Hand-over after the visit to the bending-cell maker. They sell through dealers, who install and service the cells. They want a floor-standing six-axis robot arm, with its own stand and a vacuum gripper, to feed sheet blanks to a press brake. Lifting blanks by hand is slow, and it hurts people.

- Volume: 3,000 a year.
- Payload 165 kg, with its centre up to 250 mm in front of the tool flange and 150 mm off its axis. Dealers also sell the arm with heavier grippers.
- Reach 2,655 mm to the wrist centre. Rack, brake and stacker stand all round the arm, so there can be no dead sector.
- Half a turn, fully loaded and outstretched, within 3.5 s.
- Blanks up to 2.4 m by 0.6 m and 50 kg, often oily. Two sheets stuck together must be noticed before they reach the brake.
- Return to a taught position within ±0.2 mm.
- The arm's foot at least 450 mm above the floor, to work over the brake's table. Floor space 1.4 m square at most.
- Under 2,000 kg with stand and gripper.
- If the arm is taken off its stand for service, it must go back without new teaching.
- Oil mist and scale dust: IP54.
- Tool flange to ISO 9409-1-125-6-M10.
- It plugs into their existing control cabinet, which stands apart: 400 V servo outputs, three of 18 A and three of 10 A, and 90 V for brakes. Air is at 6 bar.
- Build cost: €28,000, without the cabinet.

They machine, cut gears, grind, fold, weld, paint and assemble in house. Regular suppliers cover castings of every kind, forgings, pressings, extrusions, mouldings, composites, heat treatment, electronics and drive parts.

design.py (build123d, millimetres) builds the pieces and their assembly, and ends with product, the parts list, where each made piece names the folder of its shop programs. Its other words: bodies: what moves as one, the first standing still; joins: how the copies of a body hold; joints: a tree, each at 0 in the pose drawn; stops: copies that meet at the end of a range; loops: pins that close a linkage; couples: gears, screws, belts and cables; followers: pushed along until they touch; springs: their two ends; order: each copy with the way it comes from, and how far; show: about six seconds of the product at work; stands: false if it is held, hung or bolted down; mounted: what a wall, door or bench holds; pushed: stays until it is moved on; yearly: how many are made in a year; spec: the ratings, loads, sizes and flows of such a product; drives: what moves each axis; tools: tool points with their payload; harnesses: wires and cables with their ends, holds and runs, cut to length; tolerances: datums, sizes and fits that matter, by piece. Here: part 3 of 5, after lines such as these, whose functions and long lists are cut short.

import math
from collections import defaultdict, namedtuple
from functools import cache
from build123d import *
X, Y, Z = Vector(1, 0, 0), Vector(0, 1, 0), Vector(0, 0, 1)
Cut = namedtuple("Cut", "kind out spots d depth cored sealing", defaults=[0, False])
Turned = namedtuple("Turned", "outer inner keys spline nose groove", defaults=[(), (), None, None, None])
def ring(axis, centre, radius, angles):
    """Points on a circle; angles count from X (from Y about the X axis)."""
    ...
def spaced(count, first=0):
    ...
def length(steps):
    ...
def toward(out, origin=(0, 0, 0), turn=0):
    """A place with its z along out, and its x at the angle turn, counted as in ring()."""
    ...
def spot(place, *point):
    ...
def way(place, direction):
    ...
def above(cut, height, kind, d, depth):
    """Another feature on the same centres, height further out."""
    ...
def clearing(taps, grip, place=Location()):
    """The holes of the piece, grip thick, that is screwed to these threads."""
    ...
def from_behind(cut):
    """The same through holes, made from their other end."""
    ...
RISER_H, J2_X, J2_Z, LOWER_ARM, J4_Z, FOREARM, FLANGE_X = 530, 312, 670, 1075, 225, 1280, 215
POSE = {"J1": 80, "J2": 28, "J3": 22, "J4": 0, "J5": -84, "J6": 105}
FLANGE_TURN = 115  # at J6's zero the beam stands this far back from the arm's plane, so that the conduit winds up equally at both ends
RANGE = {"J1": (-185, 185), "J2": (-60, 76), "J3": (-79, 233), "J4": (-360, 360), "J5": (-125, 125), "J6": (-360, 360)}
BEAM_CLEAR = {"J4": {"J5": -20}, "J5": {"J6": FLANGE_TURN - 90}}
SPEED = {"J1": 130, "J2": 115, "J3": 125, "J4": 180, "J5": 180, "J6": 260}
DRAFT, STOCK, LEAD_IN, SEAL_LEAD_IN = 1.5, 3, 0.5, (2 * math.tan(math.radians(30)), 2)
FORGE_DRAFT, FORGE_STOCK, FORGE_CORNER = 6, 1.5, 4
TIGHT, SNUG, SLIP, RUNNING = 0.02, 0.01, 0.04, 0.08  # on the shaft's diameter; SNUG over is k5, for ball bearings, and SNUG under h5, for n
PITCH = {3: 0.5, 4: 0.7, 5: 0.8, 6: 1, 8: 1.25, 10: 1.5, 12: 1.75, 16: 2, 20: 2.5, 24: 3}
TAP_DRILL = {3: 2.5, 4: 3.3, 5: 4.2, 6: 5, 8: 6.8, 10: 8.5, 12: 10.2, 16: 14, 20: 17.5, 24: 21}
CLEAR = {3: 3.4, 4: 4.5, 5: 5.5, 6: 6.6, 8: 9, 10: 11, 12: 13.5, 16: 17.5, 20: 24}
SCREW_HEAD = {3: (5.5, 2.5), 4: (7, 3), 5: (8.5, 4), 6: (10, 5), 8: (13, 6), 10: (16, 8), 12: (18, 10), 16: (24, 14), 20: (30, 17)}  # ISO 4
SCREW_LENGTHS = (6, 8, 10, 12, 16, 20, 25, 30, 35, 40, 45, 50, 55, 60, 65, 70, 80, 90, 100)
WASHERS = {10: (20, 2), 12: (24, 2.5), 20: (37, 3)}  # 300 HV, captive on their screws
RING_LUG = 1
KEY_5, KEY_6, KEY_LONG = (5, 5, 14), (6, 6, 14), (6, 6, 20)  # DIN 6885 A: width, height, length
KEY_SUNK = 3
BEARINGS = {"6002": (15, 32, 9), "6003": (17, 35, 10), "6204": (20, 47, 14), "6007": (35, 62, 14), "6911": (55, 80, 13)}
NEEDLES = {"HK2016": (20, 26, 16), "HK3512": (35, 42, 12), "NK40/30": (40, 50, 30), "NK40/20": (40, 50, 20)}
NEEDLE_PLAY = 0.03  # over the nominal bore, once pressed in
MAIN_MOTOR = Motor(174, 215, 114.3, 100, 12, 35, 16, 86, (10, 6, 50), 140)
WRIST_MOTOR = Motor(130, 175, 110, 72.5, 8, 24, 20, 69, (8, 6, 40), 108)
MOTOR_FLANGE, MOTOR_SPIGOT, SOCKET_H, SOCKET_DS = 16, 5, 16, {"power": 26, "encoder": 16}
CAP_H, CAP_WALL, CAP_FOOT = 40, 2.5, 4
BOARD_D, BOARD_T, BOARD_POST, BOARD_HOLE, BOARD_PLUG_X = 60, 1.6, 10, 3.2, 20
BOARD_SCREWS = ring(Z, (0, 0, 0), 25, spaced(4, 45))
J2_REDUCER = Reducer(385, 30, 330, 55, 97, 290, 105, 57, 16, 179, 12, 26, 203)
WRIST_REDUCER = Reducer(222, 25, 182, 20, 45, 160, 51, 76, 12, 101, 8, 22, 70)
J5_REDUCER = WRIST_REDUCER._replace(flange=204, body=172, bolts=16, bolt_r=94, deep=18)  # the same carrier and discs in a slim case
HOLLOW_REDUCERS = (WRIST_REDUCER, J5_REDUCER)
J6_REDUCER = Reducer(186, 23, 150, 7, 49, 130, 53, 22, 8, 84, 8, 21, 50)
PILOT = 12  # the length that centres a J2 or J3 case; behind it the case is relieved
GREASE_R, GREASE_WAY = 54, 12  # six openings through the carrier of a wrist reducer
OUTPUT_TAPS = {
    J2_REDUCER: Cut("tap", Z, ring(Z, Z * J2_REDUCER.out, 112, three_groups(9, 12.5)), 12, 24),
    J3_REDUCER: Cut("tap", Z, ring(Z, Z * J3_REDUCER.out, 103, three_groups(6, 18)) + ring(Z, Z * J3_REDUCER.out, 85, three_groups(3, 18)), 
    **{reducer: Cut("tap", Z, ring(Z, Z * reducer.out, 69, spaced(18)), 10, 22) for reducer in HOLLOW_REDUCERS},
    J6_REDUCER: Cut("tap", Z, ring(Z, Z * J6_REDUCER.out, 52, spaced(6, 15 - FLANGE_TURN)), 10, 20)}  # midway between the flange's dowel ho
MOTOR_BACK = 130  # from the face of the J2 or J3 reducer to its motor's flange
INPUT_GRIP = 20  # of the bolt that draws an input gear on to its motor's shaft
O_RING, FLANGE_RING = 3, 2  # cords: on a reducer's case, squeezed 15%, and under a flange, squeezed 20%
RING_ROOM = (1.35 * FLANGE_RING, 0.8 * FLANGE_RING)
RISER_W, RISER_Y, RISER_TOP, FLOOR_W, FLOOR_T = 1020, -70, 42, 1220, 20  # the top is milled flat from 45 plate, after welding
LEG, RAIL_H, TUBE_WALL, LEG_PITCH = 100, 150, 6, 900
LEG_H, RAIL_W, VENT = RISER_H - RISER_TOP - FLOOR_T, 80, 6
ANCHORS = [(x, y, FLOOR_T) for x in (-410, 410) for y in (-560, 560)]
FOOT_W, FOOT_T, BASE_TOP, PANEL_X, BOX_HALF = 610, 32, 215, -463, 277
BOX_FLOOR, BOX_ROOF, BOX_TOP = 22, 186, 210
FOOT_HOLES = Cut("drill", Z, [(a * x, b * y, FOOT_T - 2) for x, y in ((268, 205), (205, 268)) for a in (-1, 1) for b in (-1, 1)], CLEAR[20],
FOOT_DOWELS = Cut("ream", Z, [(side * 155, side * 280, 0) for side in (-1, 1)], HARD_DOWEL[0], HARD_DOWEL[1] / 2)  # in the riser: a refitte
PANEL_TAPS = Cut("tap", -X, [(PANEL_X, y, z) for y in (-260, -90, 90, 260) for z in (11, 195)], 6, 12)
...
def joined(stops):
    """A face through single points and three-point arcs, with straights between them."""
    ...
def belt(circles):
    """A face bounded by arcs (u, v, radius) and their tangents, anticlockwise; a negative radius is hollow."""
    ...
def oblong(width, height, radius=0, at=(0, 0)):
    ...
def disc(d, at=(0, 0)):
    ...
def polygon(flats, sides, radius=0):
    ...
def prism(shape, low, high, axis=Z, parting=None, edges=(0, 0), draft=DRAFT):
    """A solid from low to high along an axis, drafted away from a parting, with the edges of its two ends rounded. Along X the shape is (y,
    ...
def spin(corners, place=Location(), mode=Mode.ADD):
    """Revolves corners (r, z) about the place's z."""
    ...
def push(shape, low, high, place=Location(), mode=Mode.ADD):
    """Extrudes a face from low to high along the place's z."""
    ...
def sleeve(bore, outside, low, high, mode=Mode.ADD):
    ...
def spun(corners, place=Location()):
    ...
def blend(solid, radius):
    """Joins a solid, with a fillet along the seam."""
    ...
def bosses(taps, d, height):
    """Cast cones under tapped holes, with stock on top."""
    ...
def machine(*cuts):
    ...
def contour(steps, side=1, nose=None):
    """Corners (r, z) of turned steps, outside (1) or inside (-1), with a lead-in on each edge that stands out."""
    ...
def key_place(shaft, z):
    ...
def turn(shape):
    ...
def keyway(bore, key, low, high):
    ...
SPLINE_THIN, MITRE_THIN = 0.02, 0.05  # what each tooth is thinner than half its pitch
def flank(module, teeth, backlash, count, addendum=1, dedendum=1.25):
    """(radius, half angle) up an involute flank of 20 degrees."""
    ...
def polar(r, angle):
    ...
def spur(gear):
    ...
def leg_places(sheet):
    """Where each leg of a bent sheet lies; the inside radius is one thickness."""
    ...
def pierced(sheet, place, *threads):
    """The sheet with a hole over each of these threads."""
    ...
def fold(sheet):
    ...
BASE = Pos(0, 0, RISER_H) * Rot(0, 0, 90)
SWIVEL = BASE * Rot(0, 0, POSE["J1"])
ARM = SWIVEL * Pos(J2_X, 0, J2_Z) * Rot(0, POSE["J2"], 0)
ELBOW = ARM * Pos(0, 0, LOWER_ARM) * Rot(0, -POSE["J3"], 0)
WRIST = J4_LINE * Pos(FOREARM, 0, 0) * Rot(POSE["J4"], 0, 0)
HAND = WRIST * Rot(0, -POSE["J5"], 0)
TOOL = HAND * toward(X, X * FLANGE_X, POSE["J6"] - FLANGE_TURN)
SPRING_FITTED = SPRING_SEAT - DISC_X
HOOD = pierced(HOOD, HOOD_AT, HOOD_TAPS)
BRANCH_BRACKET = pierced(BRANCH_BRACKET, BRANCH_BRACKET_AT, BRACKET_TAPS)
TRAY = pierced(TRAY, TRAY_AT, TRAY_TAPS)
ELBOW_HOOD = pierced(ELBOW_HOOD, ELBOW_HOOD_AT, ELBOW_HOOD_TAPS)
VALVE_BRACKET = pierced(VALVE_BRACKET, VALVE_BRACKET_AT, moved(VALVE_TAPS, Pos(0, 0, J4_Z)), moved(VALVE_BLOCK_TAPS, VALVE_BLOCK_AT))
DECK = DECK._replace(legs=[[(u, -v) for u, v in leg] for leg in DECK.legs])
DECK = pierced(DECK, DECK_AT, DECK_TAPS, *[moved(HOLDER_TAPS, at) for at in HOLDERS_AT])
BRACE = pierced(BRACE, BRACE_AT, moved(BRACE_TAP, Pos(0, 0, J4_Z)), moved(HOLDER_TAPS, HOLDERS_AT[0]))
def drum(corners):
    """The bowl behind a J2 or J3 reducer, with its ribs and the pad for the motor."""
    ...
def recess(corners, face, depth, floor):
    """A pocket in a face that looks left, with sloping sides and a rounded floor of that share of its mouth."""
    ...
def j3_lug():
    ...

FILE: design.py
@cache
def elbow_skin():
    with BuildPart() as skin:
        add(prism(oblong(2 * GEARBOX_HALF, 2 * GEARBOX_HALF, 24, (0, J4_Z)), MOTOR_X - 4, MOTOR_PLATE_X, X, edges=(3, 5)))
        spin(GEARBOX, toward(X, Z * J4_Z, 270))
        for at in WRIST_MOTORS.values():
            spin(PINION_BULGE, toward(X, at - X * MOTOR_X))
        for at in ROOT_TAPS.spots:
            spin(ROOT_BOSS, toward(X, at - X * ROOT_X))
        add(prism(rounded(ELBOW_CHEEK, 8), *ELBOW_CHEEK_Y, Y, edges=(5, 5)) - prism(rounded(MOTOR_BAY), 0, MOTOR_X - 3, X))
        add(J3_AT * drum(J3_DRUM))
        add(prism(rounded(NOSE), *NOSE_Y, Y, edges=(10, 10)))
        add(prism(rounded(ELBOW_WEB), 30, 56, Y, edges=(8, 8)))
        add(prism(rounded(NECK_WELL), NOSE_Y[0] - 1, NOSE_Y[1] - 18, Y, NOSE_Y[0] - 1, (0, 5)), mode=Mode.SUBTRACT)
        add(j3_lug())
        add([recess(NOSE_WELL, NOSE_Y[1], 80, 0.75), recess(NECK_RECESS, NOSE_Y[1], 52, 0.75), *[recess(corners, ELBOW_CHEEK_Y[1], depth, 0.75) for corners, depth in CHEEK_RECESSES]], mode=Mode.SUBTRACT)
        for taps, d, height in ((DECK_TAPS, 24, 50), (MOTOR_CLAMP_TAP, 40, 24), (GEARBOX_GREASE, 26, 16)):
            bosses(taps, d, height)
        spin(J3_DRUM_ROOM, J3_AT, Mode.SUBTRACT)
    return skin.part


@cache
def elbow_room():
    with BuildPart() as room:
        add(prism(disc(ROOT_SPIGOT - 2 * STOCK, (0, J4_Z)), MOTOR_X + GEARBOX_WALL, ROOT_X + 80, X, edges=(3, 0)))
        add([prism(disc(PINION_ROOM, (p.Y, p.Z)), MOTOR_X + GEARBOX_WALL, GEAR_ROOM_X, X, edges=(3, 8)) for p in WRIST_MOTORS.values()])
    return room.part


@cache
def make_elbow_housing():
    with BuildPart() as housing:
        add(elbow_skin())
        add(elbow_room(), mode=Mode.SUBTRACT)
        machine(*ELBOW_CUTS, J3_ZEROS[1])
    return housing.part


@cache
def forearm_skin():
    with BuildPart() as skin:
        spin(FOREARM_SKIN, toward(X))
        bosses(VALVE_TAPS, 28, 26)
        bosses(BRACE_TAP, 28, 26)
    return skin.part


@cache
def make_forearm():
    with BuildPart() as forearm:
        add(forearm_skin())
        spin(FOREARM_ROOM, toward(X), Mode.SUBTRACT)
        machine(*sum(FOREARM_ENDS, FOREARM_CUTS), J4_ZEROS[0])
    return forearm.part


@cache
def wrist_skin():
    with BuildPart() as skin:
        spin(J5_DISC, toward(Y))
        blend(spun(NECK, toward(X)), NECK_BLEND)
        add(prism(disc(2 * (DISC_R + 2 * NECK_BLEND)), J5_DISC[0][1], DISC_Y - DISC_STOCK, Y), mode=Mode.SUBTRACT)
        blend(spun(BARREL, toward(Y)), 5)
    return skin.part


@cache
def wrist_room():
    with BuildPart() as room:
        spin(NECK_ROOM, toward(X))
        spin(BARREL_ROOM, toward(Y))
    return room.part


@cache
def make_wrist_body():
    with BuildPart() as body:
        add(wrist_skin())
        add(wrist_room(), mode=Mode.SUBTRACT)
        machine(*WRIST_CUTS, *WRIST_HOLES)
    return body.part

@cache
def j6_housing_skin():
    plan = lambda x0, x1, y0, y1: prism(oblong(x1 - x0, y1 - y0, 4, ((x0 + x1) / 2, (y0 + y1) / 2)), -100, 100, parting=0)
    with BuildPart() as skin:
        add(prism(rounded(CHEEK), 40, 120, Y) & plan(-80, 170, CHEEK_Y, CHEEK_TOP + 4))
        spin(J6_BELL, toward(X))
        blend(spun(MITRE_BOSS, toward(Y, GEAR_SHAFTS[2], 180)), 2)
        add(prism(oblong(20, 40, 9, (J6_INLET.spots[0].X, J6_INLET.spots[0].Y + 10)), 20, J6_INLET.spots[0].Z, parting=20, edges=(0, 1.5)))
        add(prism(oblong(100, 2 * LAND_HALF, 14, (LAND_BACK + 50 - STOCK, 0)), -130, -30, Y) & plan(LAND_BACK, 170, J5_ARM_Y - 4, -55))
        add(plan(-90, J6_FACE + 5, -140, 130), mode=Mode.INTERSECT)
    return skin.part


def j6_housing_room():
    """The cored bore of the front bevel shaft; all of it is machined."""
    return spun([(0, 22), (24, 24, 6), (24, CHEEK_TOP + 110), (0, CHEEK_TOP + 112)], toward(Y, GEAR_SHAFTS[2]))


@cache
def make_j6_housing():
    with BuildPart() as housing:
        add(j6_housing_skin())
        machine(*J6_HOUSING_CUTS, J6_ZEROS[0], J6_INLET)
    return housing.part


@cache
def j5_arm_skin():
    face = J5_ARM_Y + STOCK
    with BuildPart() as skin:
        add(prism(belt(J5_ARM), J5_ARM_Y - 28, face, Y, face, (5, 0)))
        blend(prism(disc(J5_REDUCER.body + 14), J5_ARM_Y - J5_CAP_H, face - 5, Y, face - 5, (10, 0)), 3)
    return skin.part


def j5_arm_room():
    return prism(disc(J5_REDUCER.body - 2 * STOCK), J5_ARM_Y - 33, J5_ARM_Y + STOCK + 30, Y, J5_ARM_Y + STOCK, (6, 0))


@cache
def make_j5_arm():
    with BuildPart() as arm:
        add(j5_arm_skin())
        add(j5_arm_room(), mode=Mode.SUBTRACT)
        machine(*J5_ARM_CUTS, J5_ZEROS[1])
    return arm.part


@cache
def gear_cover_skin():
    with BuildPart() as skin:
        add(prism(rounded(GEAR_COVER), CHEEK_TOP - STOCK, CHEEK_TOP + GEAR_COVER_T, Y, CHEEK_TOP - STOCK, (0, 3)))
    return skin.part


@cache
def make_gear_cover():
    with BuildPart() as cover:
        add(gear_cover_skin())
        machine(*GEAR_COVER_CUTS)
    return cover.part


@cache
def dog_skin():
    with BuildPart() as skin:
        add(prism(rounded(DOG_BLOCK), DOG_Z, TABLE_Z - 2 + STOCK, parting=DOG_Z))
        add(prism(rounded(DOG_TONGUE), DOG_Z, DOG_Z + DOG_TONGUE_T, parting=DOG_Z))
    return skin.part


@cache
def make_stop_dog():
    with BuildPart() as dog:
        add(dog_skin())
        machine(*DOG_CUTS)
    return dog.part


# ================ Riser
RISER_HOLES = [moved(cut, Pos(0, -RISER_Y, RISER_TOP) * Rot(0, 0, 90)) for cut in (above(FOOT_HOLES, 2 - FOOT_T, "tap", 20, RISER_TOP + 5), FOOT_DOWELS)]


def floor_flat():
    return flat(oblong(FLOOR_W, FLOOR_W, 10), *[disc(CLEAR[20], p[:2]) for p in ANCHORS])


def riser_top_flat():
    return oblong(RISER_W, RISER_W, 10)


@cache
def make_floor_plate():
    return plate(floor_flat(), FLOOR_T)


@cache
def make_riser_top():
    taps, dowels = RISER_HOLES
    r, point = dowels.d / 2, math.tan(math.radians(31))  # a jobber drill's
    with BuildPart() as top:
        add(plate(riser_top_flat(), RISER_TOP, taps))
        for p in dowels.spots:
            spin([(0, 0), (r, 0), (r, -dowels.depth), (0, -dowels.depth - r * point)], toward(Z, p), Mode.SUBTRACT)
    return top.part


def vent(width, run):
    return Cut("drill", -X, [(-width / 2, 0, run / 2)], VENT, TUBE_WALL + 1)


def box_tube(width, height, run):
    with BuildPart() as tube:
        with BuildSketch():
            RectangleRounded(width, height, TUBE_WALL + 2)
            RectangleRounded(width - 2 * TUBE_WALL, height - 2 * TUBE_WALL, 2, mode=Mode.SUBTRACT)
        extrude(amount=run)
        machine(vent(width, run))
    return tube.part


@cache
def make_riser_leg():
    return box_tube(LEG, LEG, LEG_H)


@cache
def make_riser_rail():
    return box_tube(RAIL_W, RAIL_H, LEG_PITCH - LEG)


# ================ Turned pieces and gears
def turned(shape, *cuts):
    with BuildPart() as piece:
        turn(shape)
        machine(*cuts)
    return piece.part


def counterbored(taps, grip, thick, place):
    """Holes for sunk heads, in a piece that lies on these threads."""
    return [moved(above(taps, grip, "spot", SCREW_HEAD[taps.d][0] + 2, thick - grip), place), clearing(taps, grip, place)]


def pin_cuts(pin):
    """Screw holes, and a way from the grease nipple to the bearing: through a trunnion pin's end, and out of the rod pin's unloaded side"""
    total = length(pin.outer)
    nipple, middle = Cut("tap", Z, [Z * total], 8, 8), total - PIN_HEAD_T - LUG_T - LUG_GAP
    ways = [above(nipple, 0, "drill", 6.8, total + 1)] if pin is TRUNNION_PIN else [above(nipple, 0, "drill", 6.8, total - middle + 3), Cut("drill", -X, [(-PIN_D / 2 - 0.5, 0, middle)], 4, PIN_D / 2)]
    return [*counterbored(PIN_TAPS, PIN_GRIP, PIN_HEAD_T, Pos(0, 0, total - PIN_HEAD_T)), nipple, *ways]


PIPE_CUTS = [clearing(PIPE_TAPS, PIPE_FLANGE, Pos(0, 0, PIPE.outer[0][1] - J1_SEAT))]
CENTRE_GEAR_CUTS = [from_behind(clearing(CENTRE_TAPS, CENTRE_GRIP)), above(CENTRE_TAPS, CENTRE_GRIP, "spot", 15, CENTRE_GEAR.width - CENTRE_GRIP)]
TOOL_FLANGE_CUTS = [*counterbored(OUTPUT_TAPS[J6_REDUCER], FLANGE_GRIP, 19, Pos(0, 0, 3 - J6_REDUCER.out)),
                    *[moved(cut, Rot(0, 0, -FLANGE_TURN) * Pos(0, 0, length(TOOL_FLANGE.outer))) for cut in (TOOL_DOWEL, TOOL_TAPS)], J6_ZEROS[1]]
ADAPTER_CUTS = [*counterbored(TOOL_TAPS, ADAPTER_FLANGE, ADAPTER_H, Pos(0, 0, 6)), *[moved(cut, Pos(0, 0, 6)) for cut in (SADDLE_TAPS, SADDLE_DOWELS, TOOL_DOWEL._replace(out=-Z, depth=6))]]


@cache
def make_cable_pipe():
    return turned(PIPE, *map(from_behind, PIPE_CUTS))


@cache
def make_lever_bush():
    return turned(LEVER_BUSH)


@cache
def make_stop_post():
    return turned(STOP_POST)


@cache
def make_j3_stop():
    return turned(J3_STOP)


@cache
def make_trunnion_pin():
    return turned(TRUNNION_PIN, *pin_cuts(TRUNNION_PIN))


@cache
def make_rod_pin():
    return turned(ROD_PIN, *pin_cuts(ROD_PIN))


@cache
def make_guide_bush():
    return turned(GUIDE, GUIDE_HOLES)


GUIDE_AT = toward(-X, X * (SHELL_FRONT + COVER_T + GUIDE_FLANGE))
GUIDE_HOLES = clearing(GUIDE_TAPS, GUIDE_FLANGE, GUIDE_AT.inverse())


@cache
def make_balancer_rod():
    return turned(ROD)


@cache
def make_spring_disc():
    return turned(DISC)


@cache
def make_j4_drive_tube():
    return turned(J4_TUBE)


@cache
def make_j5_drive_tube():
    return turned(J5_TUBE)


@cache
def make_j6_drive_shaft():
    return turned(J6_SHAFT)


@cache
def make_bearing_cartridge():
    return turned(CARTRIDGE)


@cache
def make_j5_pinion_shaft():
    return turned(J5_PINION_SHAFT)


@cache
def make_j6_pinion_shaft():
    return turned(J6_PINION_SHAFT)


@cache
def make_j5_input_shaft():
    return turned(J5_INPUT_SHAFT)


@cache
def make_pivot_sleeve():
    return turned(PIVOT, PIVOT_WINDOW)


@cache
def make_bevel_sleeve():
    return turned(BEVEL_SLEEVE)


@cache
def make_gear_spacer():
    return turned(GEAR_SPACER)


@cache
def make_bevel_shaft():
    return turned(BEVEL_SHAFT)


@cache
def make_idler_shaft():
    return turned(IDLER_SHAFT)


@cache
def make_tool_flange():
    return turned(TOOL_FLANGE, *TOOL_FLANGE_CUTS)


@cache
def make_tool_adapter():
    return turned(ADAPTER, *ADAPTER_CUTS)


def end_washer(motor):
    return Turned([END_WASHERS[motor]], [(CLEAR[8], END_WASHERS[motor][1])])


@cache
def make_large_end_washer():
    return turned(end_washer(MAIN_MOTOR))


@cache
def make_small_end_washer():
    return turned(end_washer(WRIST_MOTOR))


@cache
def make_j5_coupling():
    return turned(J5_SLEEVE)


@cache
def make_j6_coupling():
    return turned(J6_SLEEVE)


def spur_gear(gear, *cuts):
    with BuildPart() as piece:
        spur(gear)
        machine(*cuts)
    return piece.part


@cache
def make_centre_gear():
    return spur_gear(CENTRE_GEAR, *CENTRE_GEAR_CUTS)


@cache
def make_j1_pinion():
    return spur_gear(J1_PINION)


@cache
def make_end_pinion():
    return spur_gear(END_PINION)


@cache
def make_mid_pinion():
    return spur_gear(MID_PINION)


@cache
def make_j4_wheel():
    return spur_gear(J4_WHEEL)


@cache
def make_j5_wheel():
    return spur_gear(J5_WHEEL)


@cache
def make_j6_wheel():
    return spur_gear(J6_WHEEL)


@cache
def make_wrist_gear():
    return spur_gear(WRIST_GEAR)


def coil(spring):
    """The room that a coil spring takes"""
    with BuildPart() as room:
        sleeve(spring.outside - 2 * spring.wire, spring.outside, 0, SPRING_FITTED - 2 * spring.steps * SPRING_STEP)
    return room.part


@cache
def make_outer_spring():
    return coil(SPRINGS["outer"])


@cache
def make_inner_spring():
    return coil(SPRINGS["inner"])


# ================ Plate and sheet
def flat(outline, *holes):
    """An outline less its holes: faces, or the screws of a thread pattern."""
    with BuildSketch() as sketch:
        add(outline)
        for hole in holes:
            add([disc(CLEAR[hole.d], tuple(Vector(p))[:2]) for p in hole.spots] if isinstance(hole, Cut) else hole, mode=Mode.SUBTRACT)
    return sketch.sketch.face()


def plate(face, thick, *cuts):
    with BuildPart() as piece:
        extrude(face, thick, dir=Z)
        machine(*cuts)
    return piece.part


SIDE_VIEW = Plane.XZ.location
BEAM_TAPS = lambda out, spots: Cut("tap", out, spots, 8, 14.5)  # slot nuts
PLATE_SLOT_TAPS = BEAM_TAPS(-Z, [(x, TOOL_HOLDER_Y + x / 2, BEAM_TOP) for x in (-SLOT_PITCH / 2, SLOT_PITCH / 2)])
# The conduit's last holder stands out to the right of the beam, so that it passes beside the forearm when J5 bends back
HOLDER_PLATE_AT = toward(-Z, (0, TOOL_HOLDER_Y, BEAM_TOP), 180 + TOOL_HOLDER_YAW) * Pos(-32, 0, 0)
TOOL_HOLDER_AT = HOLDER_PLATE_AT * leg_places(HOLDER_PLATE)[1] * Pos(56, 0, HOLDER_PLATE.thick)
HOLDER_PLATE = pierced(HOLDER_PLATE, HOLDER_PLATE_AT, PLATE_SLOT_TAPS, moved(HOLDER_TAPS, TOOL_HOLDER_AT))


def panel_flat():
    return flat(oblong(PANEL_W, PANEL_H, 6, (0, 103)), moved(PANEL_TAPS, PANEL_AT.inverse()), *[oblong(*SOCKET_HOLE, 2, (y, SOCKET_Z)) for y in SOCKETS_Y],
                oblong(*BATTERY_HOLE, 6, BATTERY_AT), disc(BULKHEAD + 0.5, USER_AT), disc(BULKHEAD + 0.5, AIR_AT))


def arm_plate_flat():
    screws = moved(PLATE_TAPS, SIDE_VIEW.inverse())
    return flat(oblong(*ARM_PLATE, 12, tuple(sum(screws.spots, Vector()) / 4)[:2]), screws)


def end_cap_flat():
    return flat(disc(END_CAP_D), moved(END_CAP_TAPS, toward(-X).inverse()))


def end_plate_flat():
    return flat(oblong(BEAM, BEAM, 4), END_TAPS)


def pocket_plate_flat():
    return flat(oblong(*POCKET[:2], POCKET_WALL + 3), POCKET_TAPS)


def forging(outline, thick):
    """A flat drop forging, parted in its middle, with stock on both faces."""
    return prism(belt(outline), -FORGE_STOCK, thick + FORGE_STOCK, Z, thick / 2, (FORGE_CORNER, FORGE_CORNER), FORGE_DRAFT)


@cache
def make_connector_panel():
    return plate(panel_flat(), PANEL_T, SOCKET_TAPS, BATTERY_TAPS, PANEL_EARTH)


@cache
def make_arm_plate():
    return plate(arm_plate_flat(), ARM_PLATE_T)


@cache
def make_balancer_cap():
    return plate(end_cap_flat(), END_CAP_T)


@cache
def make_beam_end_plate():
    return plate(end_plate_flat(), END_PLATE_T)


@cache
def make_pocket_plate():
    return plate(pocket_plate_flat(), POCKET_PLATE)


@cache
def make_holder_plate():
    return bent(HOLDER_PLATE)


@cache
def make_stop_lever():
    with BuildPart() as lever:
        add(forging(LEVER, LEVER_T))
        machine(*LEVER_CUTS)
    return lever.part


@cache
def make_rod_eye():
    with BuildPart() as eye:
        add(forging(EYE, EYE_T))
        machine(*EYE_CUTS)
    return eye.part


def bent(sheet):
    with BuildPart() as piece:
        fold(sheet)
    return piece.part


@cache
def make_harness_strap():
    return bent(STRAP)


@cache
def make_harness_hood():
    return bent(HOOD)


@cache
def make_branch_bracket():
    return bent(BRANCH_BRACKET)


@cache
def make_elbow_tray():
    return bent(TRAY)


@cache
def make_elbow_hood():
    return bent(ELBOW_HOOD)


@cache
def make_valve_bracket():
    return bent(VALVE_BRACKET)


@cache
def make_dress_deck():
    return bent(DECK)


@cache
def make_deck_brace():
    return bent(BRACE)


POCKET_CUTS = [Cut("slot", out, [out * POCKET[0] / 2 + Z * (POCKET[2] - 55 + end * (POCKET_SLOT[0] - POCKET_SLOT[1]) / 2) for end in (-1, 1)], POCKET_SLOT[1], POCKET_WALL + 1) for out in (X, -X)]


@cache
def make_fork_pocket():
    with BuildPart() as pocket:
        with BuildSketch():
            RectangleRounded(*POCKET[:2], POCKET_WALL + 3)
            RectangleRounded(POCKET[0] - 2 * POCKET_WALL, POCKET[1] - 2 * POCKET_WALL, 3, mode=Mode.SUBTRACT)
        extrude(amount=POCKET[2])
        machine(*POCKET_CUTS)
    return pocket.part


# ================ Cover of the cable pipe
def pipe_cover_skin():
    with BuildPart() as skin:
        add(prism(rounded(PIPE_COVER), 0, PIPE_COVER_H, parting=0, edges=(0, 2 * PIPE_COVER_WALL)))
        add([Pos(x, y) * Rot(0, 0, angle) * prism(oblong(24, 15, 5, (-4.5, 0)), 0, PIPE_COVER_WALL, parting=0) for x, y, angle in PIPE_COVER_FEET])
        split(bisect_by=PIPE_COVER_MOUTH)
    return skin.part


def pipe_cover_room():
    with BuildPart() as room:
        add(prism(Face(rounded(PIPE_COVER).outer_wire().offset_2d(-PIPE_COVER_WALL)), 0, PIPE_COVER_H - PIPE_COVER_WALL, parting=0, edges=(0, PIPE_COVER_WALL)))
        add([prism(disc(CLEAR[6], p[:2]), 0, PIPE_COVER_WALL) for p in PIPE_COVER_TAPS.spots])
        split(bisect_by=PIPE_COVER_MOUTH)
    return room.part


@cache
def make_pipe_cover():
    with BuildPart() as cover:
        add(pipe_cover_skin())
        add(pipe_cover_room(), mode=Mode.SUBTRACT)
    return cover.part


# ================ Vacuum beam
def beam_section():
    with BuildSketch() as section:
        RectangleRounded(BEAM, BEAM, 4)
        for angle in spaced(4):
            add([Rot(0, 0, angle) * Pos(x, -BEAM / 2) * rounded(T_SLOT) for x in (-SLOT_PITCH / 2, SLOT_PITCH / 2)], mode=Mode.SUBTRACT)
        add(rounded([tuple(Vector(*p).rotate(Axis.Z, angle))[:2] for angle in spaced(4) for p in BEAM_VOID], 1), mode=Mode.SUBTRACT)
        add([disc(TAP_DRILL[8], (p.X, p.Y)) for p in END_TAPS.spots], mode=Mode.SUBTRACT)
    return section.sketch.face()


BEAM_CUTS = [moved(END_TAPS, toward(out, out * BEAM_L / 2)) for out in (Z, -Z)]
SADDLE = [(-SADDLE_W / 2, 0, 3), (SADDLE_W / 2, 0, 3), (SADDLE_W / 2, SADDLE_H, 2), (BEAM / 2, SADDLE_H, 1), (BEAM / 2, SADDLE_WEB, 1), (-BEAM / 2 - SADDLE_PLAY, SADDLE_WEB, 1), (-BEAM / 2 - SADDLE_PLAY, SADDLE_H, 1), (-SADDLE_W / 2, SADDLE_H, 2)]
CHEEK_TAPS = [BEAM_TAPS(out, [out * BEAM / 2 + Vector(0, y, BEAM_TOP + 20) for y in SADDLE_SCREWS]) for out in (X, -X)]
SADDLE_CUTS = [*counterbored(SADDLE_TAPS, SADDLE_GRIP, SADDLE_WEB, Pos(0, 0, -ADAPTER_H)), above(SADDLE_DOWELS, SADDLE_WEB - ADAPTER_H, "ream", SADDLE_DOWELS.d, SADDLE_WEB + 1),
               *[clearing(taps, (SADDLE_W - BEAM) / 2, Pos(0, 0, -ADAPTER_H)) for taps in CHEEK_TAPS]]
CUP_HOLDER = [(side * x, z, r) for side in (1, -1) for x, z, r in ((HOLDER_FOOT[0] / 2, 0, 1), (HOLDER_FOOT[0] / 2, HOLDER_FOOT[1], 1), (HOLDER_W / 2, HOLDER_FOOT[1], 1), (HOLDER_W / 2, HOLDER_H, 2))[::side]]
FOOT_TAPS = BEAM_TAPS(Z, [(x, 0, 0) for x in (-SLOT_PITCH / 2, SLOT_PITCH / 2)])
CUP_HOLDER_CUTS = [TUBE_PORT, CUP_PORT, clearing(FOOT_TAPS, HOLDER_FOOT[1])]


@cache
def make_beam():
    with BuildPart() as beam:
        extrude(beam_section(), BEAM_L / 2, both=True)
        machine(*BEAM_CUTS)
    return beam.part


@cache
def make_beam_saddle():
    with BuildPart() as saddle:
        push(rounded(SADDLE), -SADDLE_L / 2, SADDLE_L / 2, SIDE_VIEW)
        machine(*SADDLE_CUTS)
    return saddle.part


@cache
def make_cup_holder():
    with BuildPart() as holder:
        push(rounded(CUP_HOLDER), -HOLDER_L / 2, HOLDER_L / 2, SIDE_VIEW)
        machine(*CUP_HOLDER_CUTS)
    return holder.part

# ================ Encoders
def cap_taps(motor):
    return Cut("tap", Z, ring(Z, (0, 0, 0), motor.cap / 2 + 5, spaced(4, 45)), 4, 8)


def cap_skin(motor):
    with BuildPart() as skin:
        add(prism(polygon(motor.cap, 8, 12), 0, CAP_H, parting=0, edges=(0, 8)))
        add(prism(disc(motor.cap - 44), CAP_H, CAP_H + 1, parting=CAP_H))
        add([Rot(0, 0, a) * prism(oblong(14, 11, 4, (motor.cap / 2 + 3, 0)), 0, CAP_FOOT, parting=0) for a in spaced(4, 45)])
    return skin.part


def cap_room(motor):
    with BuildPart() as room:
        add(prism(polygon(motor.cap - 2 * CAP_WALL, 8, 12 - CAP_WALL), 0, CAP_H - CAP_WALL, parting=0, edges=(0, 8 - CAP_WALL)))
        add([prism(disc(CLEAR[4], (p.X, p.Y)), 0, CAP_FOOT) for p in cap_taps(motor).spots])
    return room.part


def encoder_cap(motor):
    with BuildPart() as cap:
        add(cap_skin(motor))
        add(cap_room(motor), mode=Mode.SUBTRACT)
    return cap.part


@cache
def make_large_encoder_cap():
    return encoder_cap(MAIN_MOTOR)


@cache
def make_small_encoder_cap():
    return encoder_cap(WRIST_MOTOR)


@cache
def make_encoder_board():
    return plate(flat(disc(BOARD_D), *[disc(BOARD_HOLE, (p.X, p.Y)) for p in BOARD_SCREWS]), BOARD_T)


# ================ Bought units, to their catalogue sizes
def sockets(motor):
    """The mouths of a motor's sockets: upright on the large motors, angled to the rear on the small ones."""
    side = motor.flange / 2 + SOCKET_H
    if motor is MAIN_MOTOR:
        return {"power": toward(X, (side, 0, 62 - motor.length)), "encoder": toward(X, (side, 0, 20 - motor.length))}
    return {"power": toward(-Z, (side, 12, -motor.length)), "encoder": toward(-Z, (side, -17, -motor.length))}


def board_taps(motor):
    return Cut("tap", -Z, [p - Z * (motor.length + BOARD_POST) for p in BOARD_SCREWS], 3, 8)


def shaft_tap(motor):
    return Cut("tap", Z, [Z * motor.reach], 8, 19)


@cache
def motor_housing(motor):
    with BuildPart() as housing:
        push(oblong(motor.flange, motor.flange, 16), -MOTOR_FLANGE, 0)
        push(polygon(motor.flange - 1, 8, 4), -motor.length, -MOTOR_FLANGE)
        spin([(0, 0), *contour([(motor.spigot - SLIP, MOTOR_SPIGOT)]), (0, MOTOR_SPIGOT)])
        for z in (-34, 48 - motor.length):
            push(disc(2 * motor.flange) - polygon(motor.flange - 3, 8, 3), z, z + 1.5, mode=Mode.SUBTRACT)
        for kind, mouth in sockets(motor).items():
            push(disc(SOCKET_DS[kind]), -SOCKET_H - 12, 0, mouth)
            if motor is WRIST_MOTOR:
                push(oblong(SOCKET_H + 2, SOCKET_DS[kind] - 2, at=(-SOCKET_H / 2 - 1, 0)), -SOCKET_H - 12, -8, mouth)
        push(disc(motor.flange * 0.8), 14 - motor.length, -20, mode=Mode.SUBTRACT)
        push(disc(2 * motor.shaft + 2), 2 - motor.length, -8, mode=Mode.SUBTRACT)
        push(disc(motor.shaft + 9), -motor.length, MOTOR_SPIGOT, mode=Mode.SUBTRACT)
        add([prism(disc(6, (p.X, p.Y)), -motor.length - BOARD_POST, -motor.length) for p in BOARD_SCREWS])
        machine(clearing(motor_taps(motor), MOTOR_FLANGE), board_taps(motor), moved(cap_taps(motor), toward(-Z, -Z * motor.length)))
    return housing.part


@cache
def motor_stator(motor):
    bore, back, low, high = motor.flange / 4, motor.flange * 0.4, 62 - motor.length, -24
    with BuildPart() as stator:
        spin([(bore + 4, low, 5), (back - 5, low, 5), (back - 5, low + 16), (back, low + 16), (back, high - 16), (back - 5, high - 16), (back - 5, high, 5), (bore + 4, high, 5), (bore, high - 16), (bore, low + 16)])
    return stator.part


@cache
def motor_brake(motor):
    with BuildPart() as brake:
        sleeve(motor.shaft + 14, motor.flange * 0.8, 14 - motor.length, 56 - motor.length)
        push(disc(motor.flange * 0.66), 41.7 - motor.length, 48.3 - motor.length, mode=Mode.SUBTRACT)
    return brake.part


@cache
def motor_rotor(motor):
    width, height, run = motor.key
    with BuildPart() as rotor:
        push(disc(motor.shaft), -motor.length, motor.reach)
        chamfer(rotor.edges().sort_by(Axis.Z)[-1], LEAD_IN)
        push(disc(8), 2.5 - BOARD_POST - motor.length, -motor.length)  # the encoder's magnet
        push(disc(motor.flange * 0.64), 42 - motor.length, 48 - motor.length)  # brake disc
        push(disc(motor.flange / 2 - 2), 78 - motor.length, -40)
        push(disc(motor.shaft + 8), -7.9, motor.collar)
        push(oblong(run, width, width / 2), 0, height, toward(X, (motor.shaft / 2 - KEY_SUNK, 0, (motor.collar + motor.reach) / 2), 90))
        machine(shaft_tap(motor))
    return rotor.part


@cache
def plain_ring(bore, outside, width):
    with BuildPart() as piece:
        sleeve(bore, outside, 0, width)
    return piece.part


@cache
def open_ring(bore, outside, width):
    with BuildPart() as piece:
        sleeve(bore, outside, 0, width)
        push(oblong(outside, 2 * width, at=(-outside / 2, 0)), 0, width, mode=Mode.SUBTRACT)
    return piece.part


def needle_bearing(name):
    bore, outside, width = NEEDLES[name]
    return plain_ring(bore + NEEDLE_PLAY, outside, width)


def motor_bearing(motor):
    return plain_ring(motor.shaft + RUNNING, 2 * motor.shaft + 2, 12)


def bearing_ring(name, outer):
    bore, outside, width = BEARINGS[name]
    race = bore + 0.32 * (outside - bore)
    return plain_ring(race + 0.6, outside, width) if outer else plain_ring(bore, race, width)


def main_bearing_places(reducer):
    return [-reducer.back + 8, reducer.front - 8 - reducer.carrier // 14]


def main_bearing(carrier):
    return plain_ring(carrier * 0.94 + 0.2, carrier + 2, carrier // 14)


def sun(bore, z, mode=Mode.ADD):
    """The sun gear on a reducer's input, or its room in the carrier."""
    play = 0.1 * (mode is Mode.SUBTRACT)
    sleeve(bore - 4, bore + 10 + 2 * play, z - play, z + 12 + play, mode)


def carrier_ways(z, depth):
    return Cut("drill", Z, ring(Z, Z * z, GREASE_R, spaced(6, 30)), GREASE_WAY, depth)


@cache
def reducer_case(reducer, windows=False):
    spigot = [(reducer.body - 2, reducer.back - PILOT), (reducer.body - SLIP, PILOT)] if reducer in ARM_HUBS else [(reducer.body - SLIP, reducer.back)]
    with BuildPart() as case:
        spin([(r, z - reducer.back) for r, z in contour([*spigot, (reducer.flange, reducer.thick), (reducer.body, reducer.front - reducer.thick)])] + [(reducer.carrier / 2 + 1, reducer.front), (reducer.carrier / 2 + 1, -reducer.back)])
        sleeve(reducer.body - 5, reducer.body + 1, -5.5, -1.5, Mode.SUBTRACT)
        if reducer in HOLLOW_REDUCERS:
            sleeve(reducer.bore - 1.6, reducer.carrier + 4, -reducer.back, 2.5 - reducer.back)  # the back plate, which at J4 holds the input's seal
        if reducer is J6_REDUCER:
            machine(J6_OUTLET, above(J6_OUTLET, 0, "drill", 5, 29))
        if windows:
            machine(carrier_ways(-reducer.back + 3, 4))
        machine(clearing(case_taps(reducer), reducer.thick))
    return case.part


@cache
def reducer_carrier(reducer):
    with BuildPart() as carrier:
        push(disc(reducer.carrier - SLIP), 3 - reducer.back, reducer.out)
        chamfer(carrier.edges().sort_by(Axis.Z)[-1], LEAD_IN)
        push(disc(reducer.bore), -reducer.back, reducer.out - (0 if reducer in HOLLOW_REDUCERS else 8), mode=Mode.SUBTRACT)
        for z in main_bearing_places(reducer):
            sleeve(reducer.carrier * 0.94, reducer.carrier + 2, z - 0.1, z + reducer.carrier // 14 + 0.1, Mode.SUBTRACT)
        if reducer in (*HOLLOW_REDUCERS, J6_REDUCER):
            sun(reducer.bore, 10, Mode.SUBTRACT)
        if reducer in HOLLOW_REDUCERS:
            sleeve(2 * GREASE_R - 16, 2 * GREASE_R + 16, -reducer.back, 6 - reducer.back, Mode.SUBTRACT)
            machine(carrier_ways(reducer.out, reducer.out + reducer.back))
        if reducer is J6_REDUCER:  # from its back to the room round the cycloid discs
            machine(Cut("drill", -Z, ring(Z, Z * (3 - reducer.back), 23, spaced(3)), 8, 22),
                    *[Cut("drill", out, [out * reducer.carrier / 2 + Z * 16], 8, 42) for out in ring(Z, (0, 0, 0), 1, spaced(3))])
        machine(OUTPUT_TAPS[reducer])
    return carrier.part


@cache
def input_gear():
    low = MAIN_MOTOR.collar - MOTOR_BACK
    with BuildPart() as gear:
        push(disc(J2_REDUCER.bore - 2), low, 70)
        sleeve(40, J2_REDUCER.bore, -30, 45, Mode.SUBTRACT)
        push(disc(MAIN_MOTOR.shaft), low, MAIN_MOTOR.reach - MOTOR_BACK + 1, mode=Mode.SUBTRACT)
        keyway(MAIN_MOTOR.shaft, MAIN_MOTOR.key, low, MAIN_MOTOR.reach - MOTOR_BACK)
        machine(*counterbored(shaft_tap(MAIN_MOTOR), INPUT_GRIP, MOTOR_BACK, Pos(0, 0, -MOTOR_BACK)))
    return gear.part


@cache
def hollow_input():
    with BuildPart() as piece:
        add(Pos(0, 0, -30) * turned(Turned([(WRIST_REDUCER.bore - 2, 75)], [splined_bore(J4_SPLINE, 20), (55, 55)], (), J4_SPLINE)))
        sun(WRIST_REDUCER.bore, 10)
    return piece.part


J6_SHOULDER = GEAR_SHAFTS[2].X + SMALL_MITRE.back - J6_FACE
J6_KEY_AT = toward(X, (SMALL_MITRE.bore / 2 - KEY_SUNK, 0, J6_SHOULDER - SMALL_SEAT[1] / 2), 90)


@cache
def j6_input():
    with BuildPart() as shaft:
        push(disc(J6_REDUCER.bore - 2), J6_SHOULDER, 42)
        sun(J6_REDUCER.bore, 10)
        push(disc(SMALL_SEAT[0]), J6_SHOULDER - SMALL_SEAT[1], J6_SHOULDER)
        push(oblong(KEY_5[2], KEY_5[0], KEY_5[0] / 2), 0, KEY_5[1], J6_KEY_AT, Mode.SUBTRACT)
    return shaft.part


J1_BEARINGS_Z = (BASE_TOP + 8, J1_CARRIER_TOP - 33)


@cache
def j1_case():
    with BuildPart() as case:
        spin([(r, z + BASE_TOP + 3) for r, z in contour([(J1_CASE - 30, 30), (J1_CASE, J1_TOP - BASE_TOP - 33), (J1_SPIGOT - SLIP, 8)])] + [(J1_CARRIER / 2 + 1, J1_TOP + 8), (J1_CARRIER / 2 + 1, BASE_TOP + 3)])
        sleeve(J1_SPIGOT - 5, J1_SPIGOT + 1, J1_TOP + 1.5, J1_TOP + 5.5, Mode.SUBTRACT)
        machine(CASE_TAPS)
    return case.part


@cache
def j1_carrier():
    with BuildPart() as carrier:
        sleeve(J1_BORE, J1_CARRIER - SLIP, J1_SEAT, J1_CARRIER_TOP)
        for z in J1_BEARINGS_Z:
            sleeve(J1_CARRIER * 0.94, J1_CARRIER + 2, z - 0.1, z + J1_CARRIER // 14 + 0.1, Mode.SUBTRACT)
        sun(J1_BORE, CENTRE_GEAR_Z - 40, Mode.SUBTRACT)
        machine(*counterbored(CARRIER_TAPS, J1_BOLT_GRIP, J1_CARRIER_TOP - J1_SEAT, Location()), J1_DRAIN._replace(out=-Z, depth=J1_CARRIER_TOP - J1_SEAT))
    return carrier.part


@cache
def j1_input():
    with BuildPart() as piece:
        sleeve(PIPE_D + 4, J1_BORE - 2, -70, 0)
        sun(J1_BORE, -40)
        sleeve(PIPE_D + 4, CENTRE_GEAR.blank.inner[0][0] - SLIP, 0, 8)
        machine(CENTRE_TAPS)
    return piece.part


@cache
def mitre_gear(gear):
    """A straight mitre gear with its apex at the origin."""
    pitch, slant = gear.module * gear.teeth / 2, math.sqrt(2)
    _, *rise = curve = flank(gear.module, gear.teeth * slant, MITRE_THIN, 3)
    on_cone = lambda r, a, middle: polar(r / slant / (2 * pitch - r / slant), middle + a * slant)
    stops = []
    for middle in map(math.radians, spaced(gear.teeth)):
        stops += [[on_cone(curve[0][0], -curve[0][1], middle)], [on_cone(r, -a, middle) for r, a in rise], [on_cone(r, a, middle) for r, a in rise[::-1]], [on_cone(*curve[0], middle)]]
    toe, reach = pitch - gear.face / slant, 1.4 * gear.module
    with BuildPart() as piece:
        loft([Pos(0, 0, z) * joined([[p * z for p in stop] for stop in stops]) for z in (toe - reach - 1, pitch + reach + 1)], ruled=True)
        spin([(0, toe + reach * 0.6), (toe - reach * 0.6, toe + reach * 0.6), (toe + reach, toe - reach), (pitch + reach, pitch - reach), (pitch - reach, pitch + reach), (0, pitch + reach)], mode=Mode.INTERSECT)
        push(disc(gear.hub), pitch, gear.back - 2)
        push(disc(gear.land), pitch, gear.back - SHIM)
        push(disc(gear.bore), 0, gear.back, mode=Mode.SUBTRACT)
        keyway(gear.bore, gear.key, 0, gear.back)
        if gear.recess:
            push(disc(gear.recess[0]), 0, gear.recess[1], mode=Mode.SUBTRACT)
            push(disc(2 * pitch), 0, LARGE_TOE, mode=Mode.SUBTRACT)
    return piece.part


def mitre_shim(gear):
    return plain_ring(gear.bore + 0.1, gear.land, SHIM)


@cache
def parallel_key(width, height, run):
    with BuildPart() as key:
        push(oblong(run, width, width / 2), 0, height)
    return key.part


@cache
def o_ring(inside, cord):
    with BuildPart() as seal:
        Torus((inside + cord) / 2, cord / 2)
    return seal.part


@cache
def cap_screw(d, run):
    head, socket = SCREW_HEAD[d]
    with BuildPart() as screw:
        spin([(0, -run), (d / 2, -run), (d / 2, 0), (head / 2, 0), (head / 2, 0.9 * d), (head / 2 - 0.1 * d, d), (0, d)])
        push(polygon(socket, 6), 0.45 * d, d, mode=Mode.SUBTRACT)
    return screw.part


@cache
def washer_screw(d, run):
    across, thick = WASHERS[d]
    with BuildPart() as screw:
        add(cap_screw(d, run))
        push(disc(across), -thick, 0)
    return screw.part


@cache
def set_screw(d, run):  # ISO 4026
    with BuildPart() as screw:
        push(disc(d), -run, 0)
        push(polygon(d / 2, 6), -0.4 * d, 0, mode=Mode.SUBTRACT)
    return screw.part


@cache
def pipe_bushing():
    with BuildPart() as bushing:
        spin(PIPE_BUSHING)
    return bushing.part


@cache
def nut(d, flats, height):
    with BuildPart() as piece:
        push(polygon(flats, 6) - disc(d), 0, height)
    return piece.part


@cache
def stack(*layers, bore=0):
    """A fitting of (size, low, high) layers; a negative size is a hexagon across its flats."""
    with BuildPart() as piece:
        for size, low, high in layers:
            push(disc(size) if size > 0 else polygon(-size, 6), low, high)
        if bore:
            push(disc(bore), min(layer[1] for layer in layers), max(layer[2] for layer in layers), mode=Mode.SUBTRACT)
    return piece.part


@cache
def eye_bolt():  # DIN 580 M20
    with BuildPart() as bolt:
        spin([(0, -30), (10, -30), (10, 0), (20, 0), (20, 5), (12, 12), (0, 12)])
        with Locations((0, 0, 36)):
            Torus(28, 8, rotation=(90, 0, 0))
    return bolt.part


@cache
def buffer(width, depth, height):
    with BuildPart() as pad:
        push(oblong(width, depth, 4), 0, height)
        machine(*counterbored(BUFFER_TAPS, PIN_GRIP, height, Location()))
    return pad.part


@cache
def twin_clamp(width, run, height, pitch, *bores):
    with BuildPart() as clamp:
        push(flat(oblong(width, height, 3, (0, height / 2)), *[disc(bore, (x, height / 2)) for x, bore in zip((-pitch / 2, pitch / 2), bores)]), -run / 2, run / 2, SIDE_VIEW)
        push(disc(CLEAR[6]), 0, height, mode=Mode.SUBTRACT)
    return clamp.part


@cache
def panel_socket():
    with BuildPart() as socket:
        push(oblong(43, 140, 4), -4, 0)
        push(oblong(43, 118, 5), -28, -4)
        add(prism(rounded([(-14, -10, 4), (14, -10, 4), (34, -30, 8), (74, -30, 4), (74, -44, 4), (-14, -44, 4)]), -25, 25, X) - prism(oblong(43.4, 124), -50, -28))  # locking lever
        push(oblong(SOCKET_HOLE[0] - 1, SOCKET_HOLE[1] - 1, 2), 0, 10)
        machine(clearing(SOCKET_TAPS._replace(spots=SOCKET_TAPS.spots[:4]), 4, Pos(-SOCKETS_Y[0], -SOCKET_Z)))
    return socket.part


@cache
def hood_plug():
    with BuildPart() as hood:
        add(prism(rounded([(-59, -28, 4), (59, -28, 4), (59, -70, 12), (22, -104, 12), (-59, -104, 12)]), -21.5, 21.5, X, edges=(3, 3)))
        push(polygon(34, 6), -126, -104, Pos(0, -18))
    return hood.part


@cache
def battery_box():
    with BuildPart() as box:
        push(oblong(106, 106, 6), -4, 0)
        push(oblong(BATTERY_HOLE[0] - 1, BATTERY_HOLE[1] - 1, 8), 0, D_CELL[1])
        add([prism(disc(D_CELL[0] + 0.4, (p.X, p.Y)), -4, D_CELL[1] - 4) for p in CELLS], mode=Mode.SUBTRACT)
        machine(LID_TAP, clearing(BATTERY_TAPS, 4, Pos(-BATTERY_AT[0], -BATTERY_AT[1])))
    return box.part


@cache
def battery_lid():
    with BuildPart() as lid:
        add(prism(oblong(84, 84, 10), -12, -4, edges=(3, 0)))
        machine(clearing(LID_TAP, 8))
    return lid.part


@cache
def valve_block():
    run, height, depth = VALVE_BLOCK
    with BuildPart() as block:
        add(prism(oblong(run, height, 4), 0, depth - 14))
        add([prism(oblong(16, height, 3, (x, 0)), 0, depth) for x in (8 - run / 2, run / 2 - 8)])
        add([prism(oblong(run, 14, 2, (0, y)), 0, depth - 2) for y in (7 - height / 2, height / 2 - 7)])
        add([toward(Y, (x, height / 2, depth - 26)) * Solid.make_cylinder(8, 30) for x in VALVES_X])  # silencers
        add(prism(oblong(BUS_NODE[0], height, 4, (run / 2 + 4, 0)), 8, BUS_NODE[1], edges=(0, 3)))
        for port in VACUUM_PORTS:
            push(disc(12), -16, 0, port)
            push(disc(12), -6, 12, toward(Y, spot(port, 0, 0, -12)))
        machine(VALVE_BLOCK_TAPS)
    return block.part


VALVES_X = [(k - 3.5) * 23 for k in range(8)]
VACUUM_PORTS = [Pos(x, -VALVE_BLOCK[1] / 2 - 11, 30) * Rot(0, -50, 0) * Pos(0, 0, 12) for x in VALVES_X]  # swivel elbows
AIR_PORT, BUS_PORT = (toward(Y, (VALVE_BLOCK[0] / 2 + x, VALVE_BLOCK[1] / 2, BUS_NODE[1] - 9)) for x in (-6, 14))


@cache
def ejector_valve():
    with BuildPart() as valve:
        add(prism(oblong(17, 50, 2), VALVE_BLOCK[2] - 14, VALVE_BLOCK[2], edges=(0, 1.5)))
    return valve.part


@cache
def conduit_holder():
    with BuildPart() as holder:
        push(oblong(36, 44, 5), 0, CONDUIT_RISE - CONDUIT_D / 2 - 3)
        spin([(CONDUIT_D / 2, -20, 3), (CONDUIT_D / 2 + 14, -20, 6), (CONDUIT_D / 2 + 14, 20, 6), (CONDUIT_D / 2, 20, 3)], toward(X, Z * CONDUIT_RISE))
        push(oblong(24, 18, 3), CONDUIT_RISE + CONDUIT_D / 2 + 8, CONDUIT_RISE + CONDUIT_D / 2 + 26)  # latch
        machine(HOLDER_TAPS)
    return holder.part


@cache
def slot_nut():
    with BuildPart() as piece:
        push(rounded([(side * x, z) for side in (1, -1) for x, z in ((4, -1), (4, -SLOT_LIP), (9.5, -SLOT_LIP), (9.5, -7.3), (5.3, -11.5))[::side]]), -9, 9, SIDE_VIEW)
        push(disc(8), -12, 0, mode=Mode.SUBTRACT)
    return piece.part


@cache
def elbow_fitting():
    with BuildPart() as fitting:
        add(stack((10, -6, 0), (-14, 0, 6), (13, 6, FITTING_L + 2)))
        push(disc(12), -FITTING_L, 0, ELBOW_MOUTH)
        push(disc(6), -FITTING_L, 0, ELBOW_MOUTH, Mode.SUBTRACT)
        push(disc(7), -6, FITTING_L - 2, mode=Mode.SUBTRACT)
    return fitting.part


@cache
def suction_cup(probe=False):
    with BuildPart() as cup:
        spin([(3, -10), (6, -10), (6, 0), (11, 0), (11, 9, 3), (30, 19, 20), (CUP_D / 2, CUP_H - 2), (CUP_D / 2, CUP_H), (CUP_D / 2 - 3, CUP_H), (27, 24, 20), (3, 20)])
        if probe:
            push(disc(PROBE[1] - 0.1), *PROBE[2:], mode=Mode.SUBTRACT)
        else:
            for angle in spaced(8):  # ribs that grip oily sheet, as high as the probe's face
                push(oblong(16, 3, at=(22, 0)), 20.5, PROBE[3], Rot(0, 0, angle))
    return cup.part


@cache
def sheet_probe():
    bore, outside, _, face = PROBE
    with BuildPart() as probe:
        sleeve(*PROBE)
        for angle in (0, 90):  # ways for the vacuum across its face
            push(oblong(outside + 2, bore / 2), face - 2, face, Rot(0, 0, angle), Mode.SUBTRACT)
    return probe.part


SIDE_TAPS = BEAM_TAPS(Z, [(x, 0, 0) for x in (-16, 16)])


@cache
def beam_unit(width, height, depth, radius, offset, tunnel=0):
    """A housing that is screwed to one slot in the beam's side; tubes may pass behind it."""
    with BuildPart() as unit:
        add(prism(oblong(width, height, radius, (0, offset)), 0, depth, edges=(0, radius * 0.7)))
        if tunnel:
            add(prism(oblong(tunnel, 2 * tunnel, 4, (tunnel, 0)), -width, width, X), mode=Mode.SUBTRACT)
        machine(*counterbored(SIDE_TAPS, 8, depth, Location()))
    return unit.part


@cache
def tie_mount():
    run, width, height = TIE_MOUNT
    with BuildPart() as piece:
        push(oblong(run, width, 2), 0, height)
        push(oblong(6, width), 2, height - 2, mode=Mode.SUBTRACT)
        push(disc(8), -SLOT_LIP, 0)
        push(oblong(8, 14, 2), -SLOT_LIP - 2.5, -SLOT_LIP)
    return piece.part


# ================ Fitting: where each copy lies, which body it moves with, and the order of the work
AT, BODIES, JOINS, JOINTS, COUPLES, DRIVES, MOTORS = defaultdict(list), defaultdict(list, base=[]), [], [], [], [], {}
BENCHES = [[]]


def fit(piece, body, place):
    AT[piece].append(place)
    BODIES[body].append(f"{piece}-{len(AT[piece])}")
    return BODIES[body][-1]


def put(copies, direction, travel, sideways=None):
    BENCHES[-1].append({"put": list(copies), **({"from": direction, "travel": travel} if sideways is None else {"path": [direction * travel, sideways]})})
    return copies


def mount(piece, body, place, side=Z, travel=120, **joins):
    """One copy, brought in from a side of its own place, and joined to others."""
    copy, = put([fit(piece, body, place)], way(place, side), travel)
    JOINS.extend([copy, other, how] for how, others in joins.items() for other in ([others] if isinstance(others, str) else others))
    return copy


def bench():
    BENCHES.append([])


def bring(group, direction, travel):
    steps = BENCHES.pop()
    BENCHES[-1].append({"group": group, "steps": steps})
    put(["@" + group], direction, travel)


def screw(frame, taps, grip, body, singly=False, deep=0, washers=False, from_side=False):
    """Class 12.9 screws, set with thread locker, which also seals those that reach a gear room."""
    # On or in cast aluminium they are drawn to what it bears: M8 to 28 N m (20 kN), M10 to 55 (33 kN), M12 to 90 (45 kN).
    kind, grip = ("Washer screw", grip + WASHERS[taps.d][1]) if washers else ("Screw", grip)
    run = max(n for n in SCREW_LENGTHS if n <= grip + taps.depth - 1.5 * PITCH[taps.d])
    copies = [fit(f"{kind} M{taps.d}x{run}", body, frame * toward(taps.out, Vector(p) + taps.out * grip)) for p in taps.spots]
    for step, p in zip([[copy] for copy in copies] if singly else [copies], taps.spots):
        put(step, way(frame, taps.out), run + 5 + deep, way(frame, (p.X, p.Y, 0)) if from_side else None)
    return copies


def hinge(name, on, moves, place, axis=Z, **more):
    JOINTS.append({"name": name, "type": "hinge", "on": on, "moves": moves, "at": place.position, "axis": way(place, axis), **more})


def main_axis(name, on, moves, place, axis):
    first = {"after": {other: angle - POSE[other] for other, angle in BEAM_CLEAR[name].items()}} if name in BEAM_CLEAR else {}
    hinge(name, on, moves, place, axis, range=[end - POSE[name] for end in RANGE[name]], **first)


def couple(follows, drive, ratio, *between, **more):
    COUPLES.append({"follows": follows, "drive": drive, "ratio": ratio, "between": list(between), **more})


def ball_bearing(name, place, inner_body, outer_body, side, travel=60, shaft=None, housing=None):
    rings = put([fit(f"Bearing {name} inner", inner_body, place), fit(f"Bearing {name} outer", outer_body, place)], way(place, side), travel)
    JOINS.extend([a, b, "press"] for a, b in zip(rings, (shaft, housing)) if b)
    return rings


def key(shaft, index, body, place):
    """A key in the shaft that lies at this place."""
    size, z = shaft.keys[index]
    seat = next(f"{piece}-{k}" for piece, places in AT.items() if piece.endswith(("shaft", "tube")) for k, at in enumerate(places, 1) if at.position == place.position)
    return mount("Key {}x{}x{}".format(*size), body, place * key_place(shaft, z), Z, 8, press=seat)


def flange_ring(spigot, body, place):
    """The O-ring round a spigot that points along z from this place."""
    mount(f"O-ring {spigot:g}x{FLANGE_RING}", body, place * Pos(0, 0, RING_ROOM[1] / 2), Z, 100)


def plugs(frame, taps, body, sunk=False):
    put([fit("Sunk plug" if sunk else "Grease plug", body, frame * toward(taps.out, Vector(p) - taps.out * sunk)) for p in taps.spots], way(frame, taps.out), 20)


def dowels(piece, frame, holes, body, seat):
    for p in holes.spots:
        mount(piece, body, frame * toward(holes.out, p) * Pos(0, 0, -holes.depth), Z, 40, press=seat)


def shim(gear, body, apex):
    """The shim behind the mitre gear whose apex lies at this place."""
    mount("Large shim" if gear is LARGE_MITRE else "Small shim", body, apex * Pos(0, 0, gear.back - SHIM), -Z, 30)


def snap_ring(shaft, body, place, seat, piece="Snap ring", sizes=SNAP_RING, side=Z, travel=20):
    """The ring in the groove of the shaft that lies at this place."""
    mount(piece, body, place * Pos(0, 0, length(shaft.outer) - shaft.groove[2] - sizes[2]), side, travel, clamp=seat)


def stop_post(piece, post, body, place, seat):
    """A post with its sleeve, pressed into the face at this place."""
    bench()
    copy = mount(piece, body, place * Pos(0, 0, -post.outer[0][1]), press=seat)
    mount("Stop sleeve", body, place, -Z, 90, press=copy)
    bring(piece.lower(), way(place, Z), 60)


def reducer(name, sizes, place, case_body, carrier_body, input_body, input_turn=0, carrier_turn=0):
    """A reducer with its O-ring; gives case, carrier and, unless the motor brings it, the input."""
    piece = f"{name} reducer"
    parts = [fit(f"{piece} case", case_body, place), fit(f"{piece} carrier", carrier_body, place * Rot(0, 0, carrier_turn))]
    if input_body:
        parts.append(fit(f"{piece} input", input_body, place * Rot(0, 0, input_turn)))
    put(parts + [fit(f"{piece} bearing", case_body, place * Pos(0, 0, z)) for z in main_bearing_places(sizes)], way(place, Z), 150)
    mount(f"O-ring {sizes.body - 5}x{O_RING}", case_body, place * Pos(0, 0, -3.5), -Z, sizes.back + 10)
    return parts


def motor(axis, sizes, body, place, rotor_turn=0, pinion=None, flipped=False):
    """A servo motor with its encoder, and a pinion or its reducer's input gear; gives the copy that drives."""
    kind, size, rotor_body = ("Main", "Large", f"{axis} rotor") if sizes is MAIN_MOTOR else ("Wrist", "Small", f"{axis} rotor")
    shaft, rear = place * Rot(0, 0, rotor_turn), place * toward(-Z, -Z * sizes.length)
    shares = [f"{axis} motor with {other}" for other in COUPLED.get(axis, ())]
    bench()
    housing, rotor, *_ = put([fit(f"{kind} motor", body, place), fit(f"{kind} motor rotor", rotor_body, shaft), fit(f"{kind} motor stator", body, place), fit(f"{kind} motor brake", body, place),
                              *[fit(f"{kind} motor bearing", on, place * Pos(0, 0, z)) for on, z in zip([*shares, body, body], (-20, 2 - sizes.length))]], way(place, Z), 100)
    board = mount("Encoder board", body, place * Pos(0, 0, -sizes.length - BOARD_POST - BOARD_T), -Z, 30)
    screw(place, board_taps(sizes), BOARD_T, body)
    mount(f"{size} encoder cap", body, rear, Z, 50)
    screw(rear, cap_taps(sizes), CAP_FOOT, body)
    flange_ring(sizes.spigot, body, place)
    if pinion:
        seat = shaft * (toward(-Z, Z * (sizes.reach + 1)) if flipped else Pos(0, 0, sizes.collar))
        driver = mount(pinion, rotor_body, seat, -Z if flipped else Z, 90)
        mount(f"{size} end washer", rotor_body, shaft * Pos(0, 0, sizes.reach + 1), Z, 20)
        screw(shaft, shaft_tap(sizes), END_WASHERS[sizes][1] + 1, rotor_body)
    else:
        driver = mount(f"{axis} reducer input", rotor_body, shaft * Pos(0, 0, MOTOR_BACK), Z, 90)
        screw(shaft, shaft_tap(sizes), INPUT_GRIP, rotor_body, deep=MOTOR_BACK)
    bring(f"{axis} motor", way(place, -Z), 130)
    screw(place, motor_taps(sizes), MOTOR_FLANGE, body)
    for name, on, moves in zip([*shares, f"{axis} motor"], [body, *shares], [*shares, rotor_body]):
        hinge(name, on, moves, place)
    DRIVES.append({"joint": axis, "by": [housing, rotor], "rated": TORQUE[axis][0], "peak": TORQUE[axis][1], "speed": SPEED[axis], "brake": True, **({"with": COUPLED[axis][-1]} if shares else {})})
    MOTORS[axis] = (housing, board, sizes, place)
    return driver


def clamp(piece, sizes, body, place, sheet, side):
    """A twin cable clamp, bolted through a sheet of that thickness."""
    copy = mount(piece, body, place, side, 45)
    screw(place, Cut("tap", -Z, [Z * sizes[2]], 6, 12), sizes[2] + sheet, body)
    mount("Nut M6", body, place * Pos(0, 0, sizes[2]), Z, 15)
    return copy, place, sizes


def screwed_clamp(piece, sizes, body, frame, tap, turn):
    place = frame * toward(tap.out, tap.spots[0], turn)
    copy = mount(piece, body, place)
    screw(frame, tap, sizes[2], body)
    return copy, place, sizes


# 30 and 12 N m motors, through 160, 203, 186, 140, 138 and 100 to 1, with a fifth lost; the peaks, and the wrist's ratings, are the reducers'.
# The rated torque is held without end up to about half of the top speed, and at the top speed for the seconds of a move.
TORQUE = {"J1": (3800, 9800), "J2": (4850, 16000), "J3": (4450, 12000), "J4": (1200, 3000), "J5": (1200, 3000), "J6": (600, 1500)}
# The wrist is coupled: J4 takes both inner shafts round with it, and J5 the J6 shaft, so the J5 and J6 motors make these turns on top of their own.
COUPLED = {"J5": ["J4"], "J6": ["J4", "J5"]}
CLAMPS = {}
# Flat faces round a gear room or an encoder that have no O-ring are set with liquid gasket

main_axis("J1", "base", "swivel", SWIVEL, Z)
main_axis("J2", "swivel", "lower arm", ARM, Y)
main_axis("J3", "lower arm", "forearm", ELBOW, -Y)
main_axis("J4", "forearm", "wrist", WRIST * J4_AT, Z)
main_axis("J5", "wrist", "hand", HAND, -Y)
main_axis("J6", "hand", "tool", TOOL, Z)

# Riser
RISER = Pos(0, RISER_Y, 0)
mount("Floor plate", "base", RISER)
legs = [mount("Riser leg", "base", RISER * Rot(0, 0, a) * Pos(LEG_PITCH / 2, LEG_PITCH / 2, FLOOR_T), weld="Floor plate-1") for a in spaced(4)]
rails = [mount("Riser rail", "base", RISER * Rot(0, 0, a) * toward(-Y, (LEG_PITCH / 2, (LEG_PITCH - LEG) / 2, RISER_H - RISER_TOP - RAIL_H / 2)), X, weld=[legs[k], legs[k - 1]]) for k, a in enumerate(spaced(4))]
mount("Riser top", "base", RISER * Pos(0, 0, RISER_H - RISER_TOP), weld=legs + rails)
anchors = put([fit("Floor anchor", "base", RISER * Pos(p)) for p in ANCHORS], Z, 60)
dowels("Hard dowel", BASE, FOOT_DOWELS, "base", "Riser top-1")

# Base and J1
bench()
mount("Base", "base", BASE)
mount("Clamp stud", "base", BASE * toward(-Z, Vector(BASE_CLAMP.spots[0]) + Z * 6))
BASE_CLAMP_AT = BASE * toward(Z, Vector(BASE_CLAMP.spots[0]) + Z * BOX_FLOOR, -108)
CLAMPS["base"] = mount("Trunk clamp", "base", BASE_CLAMP_AT, Z, 60), BASE_CLAMP_AT, TRUNK_CLAMP
plugs(BASE, BASE_BOSS, "base", sunk=True)
base_earth = screw(BASE, BASE_EARTH, RING_LUG, "base")
bring("base", Z, 100)
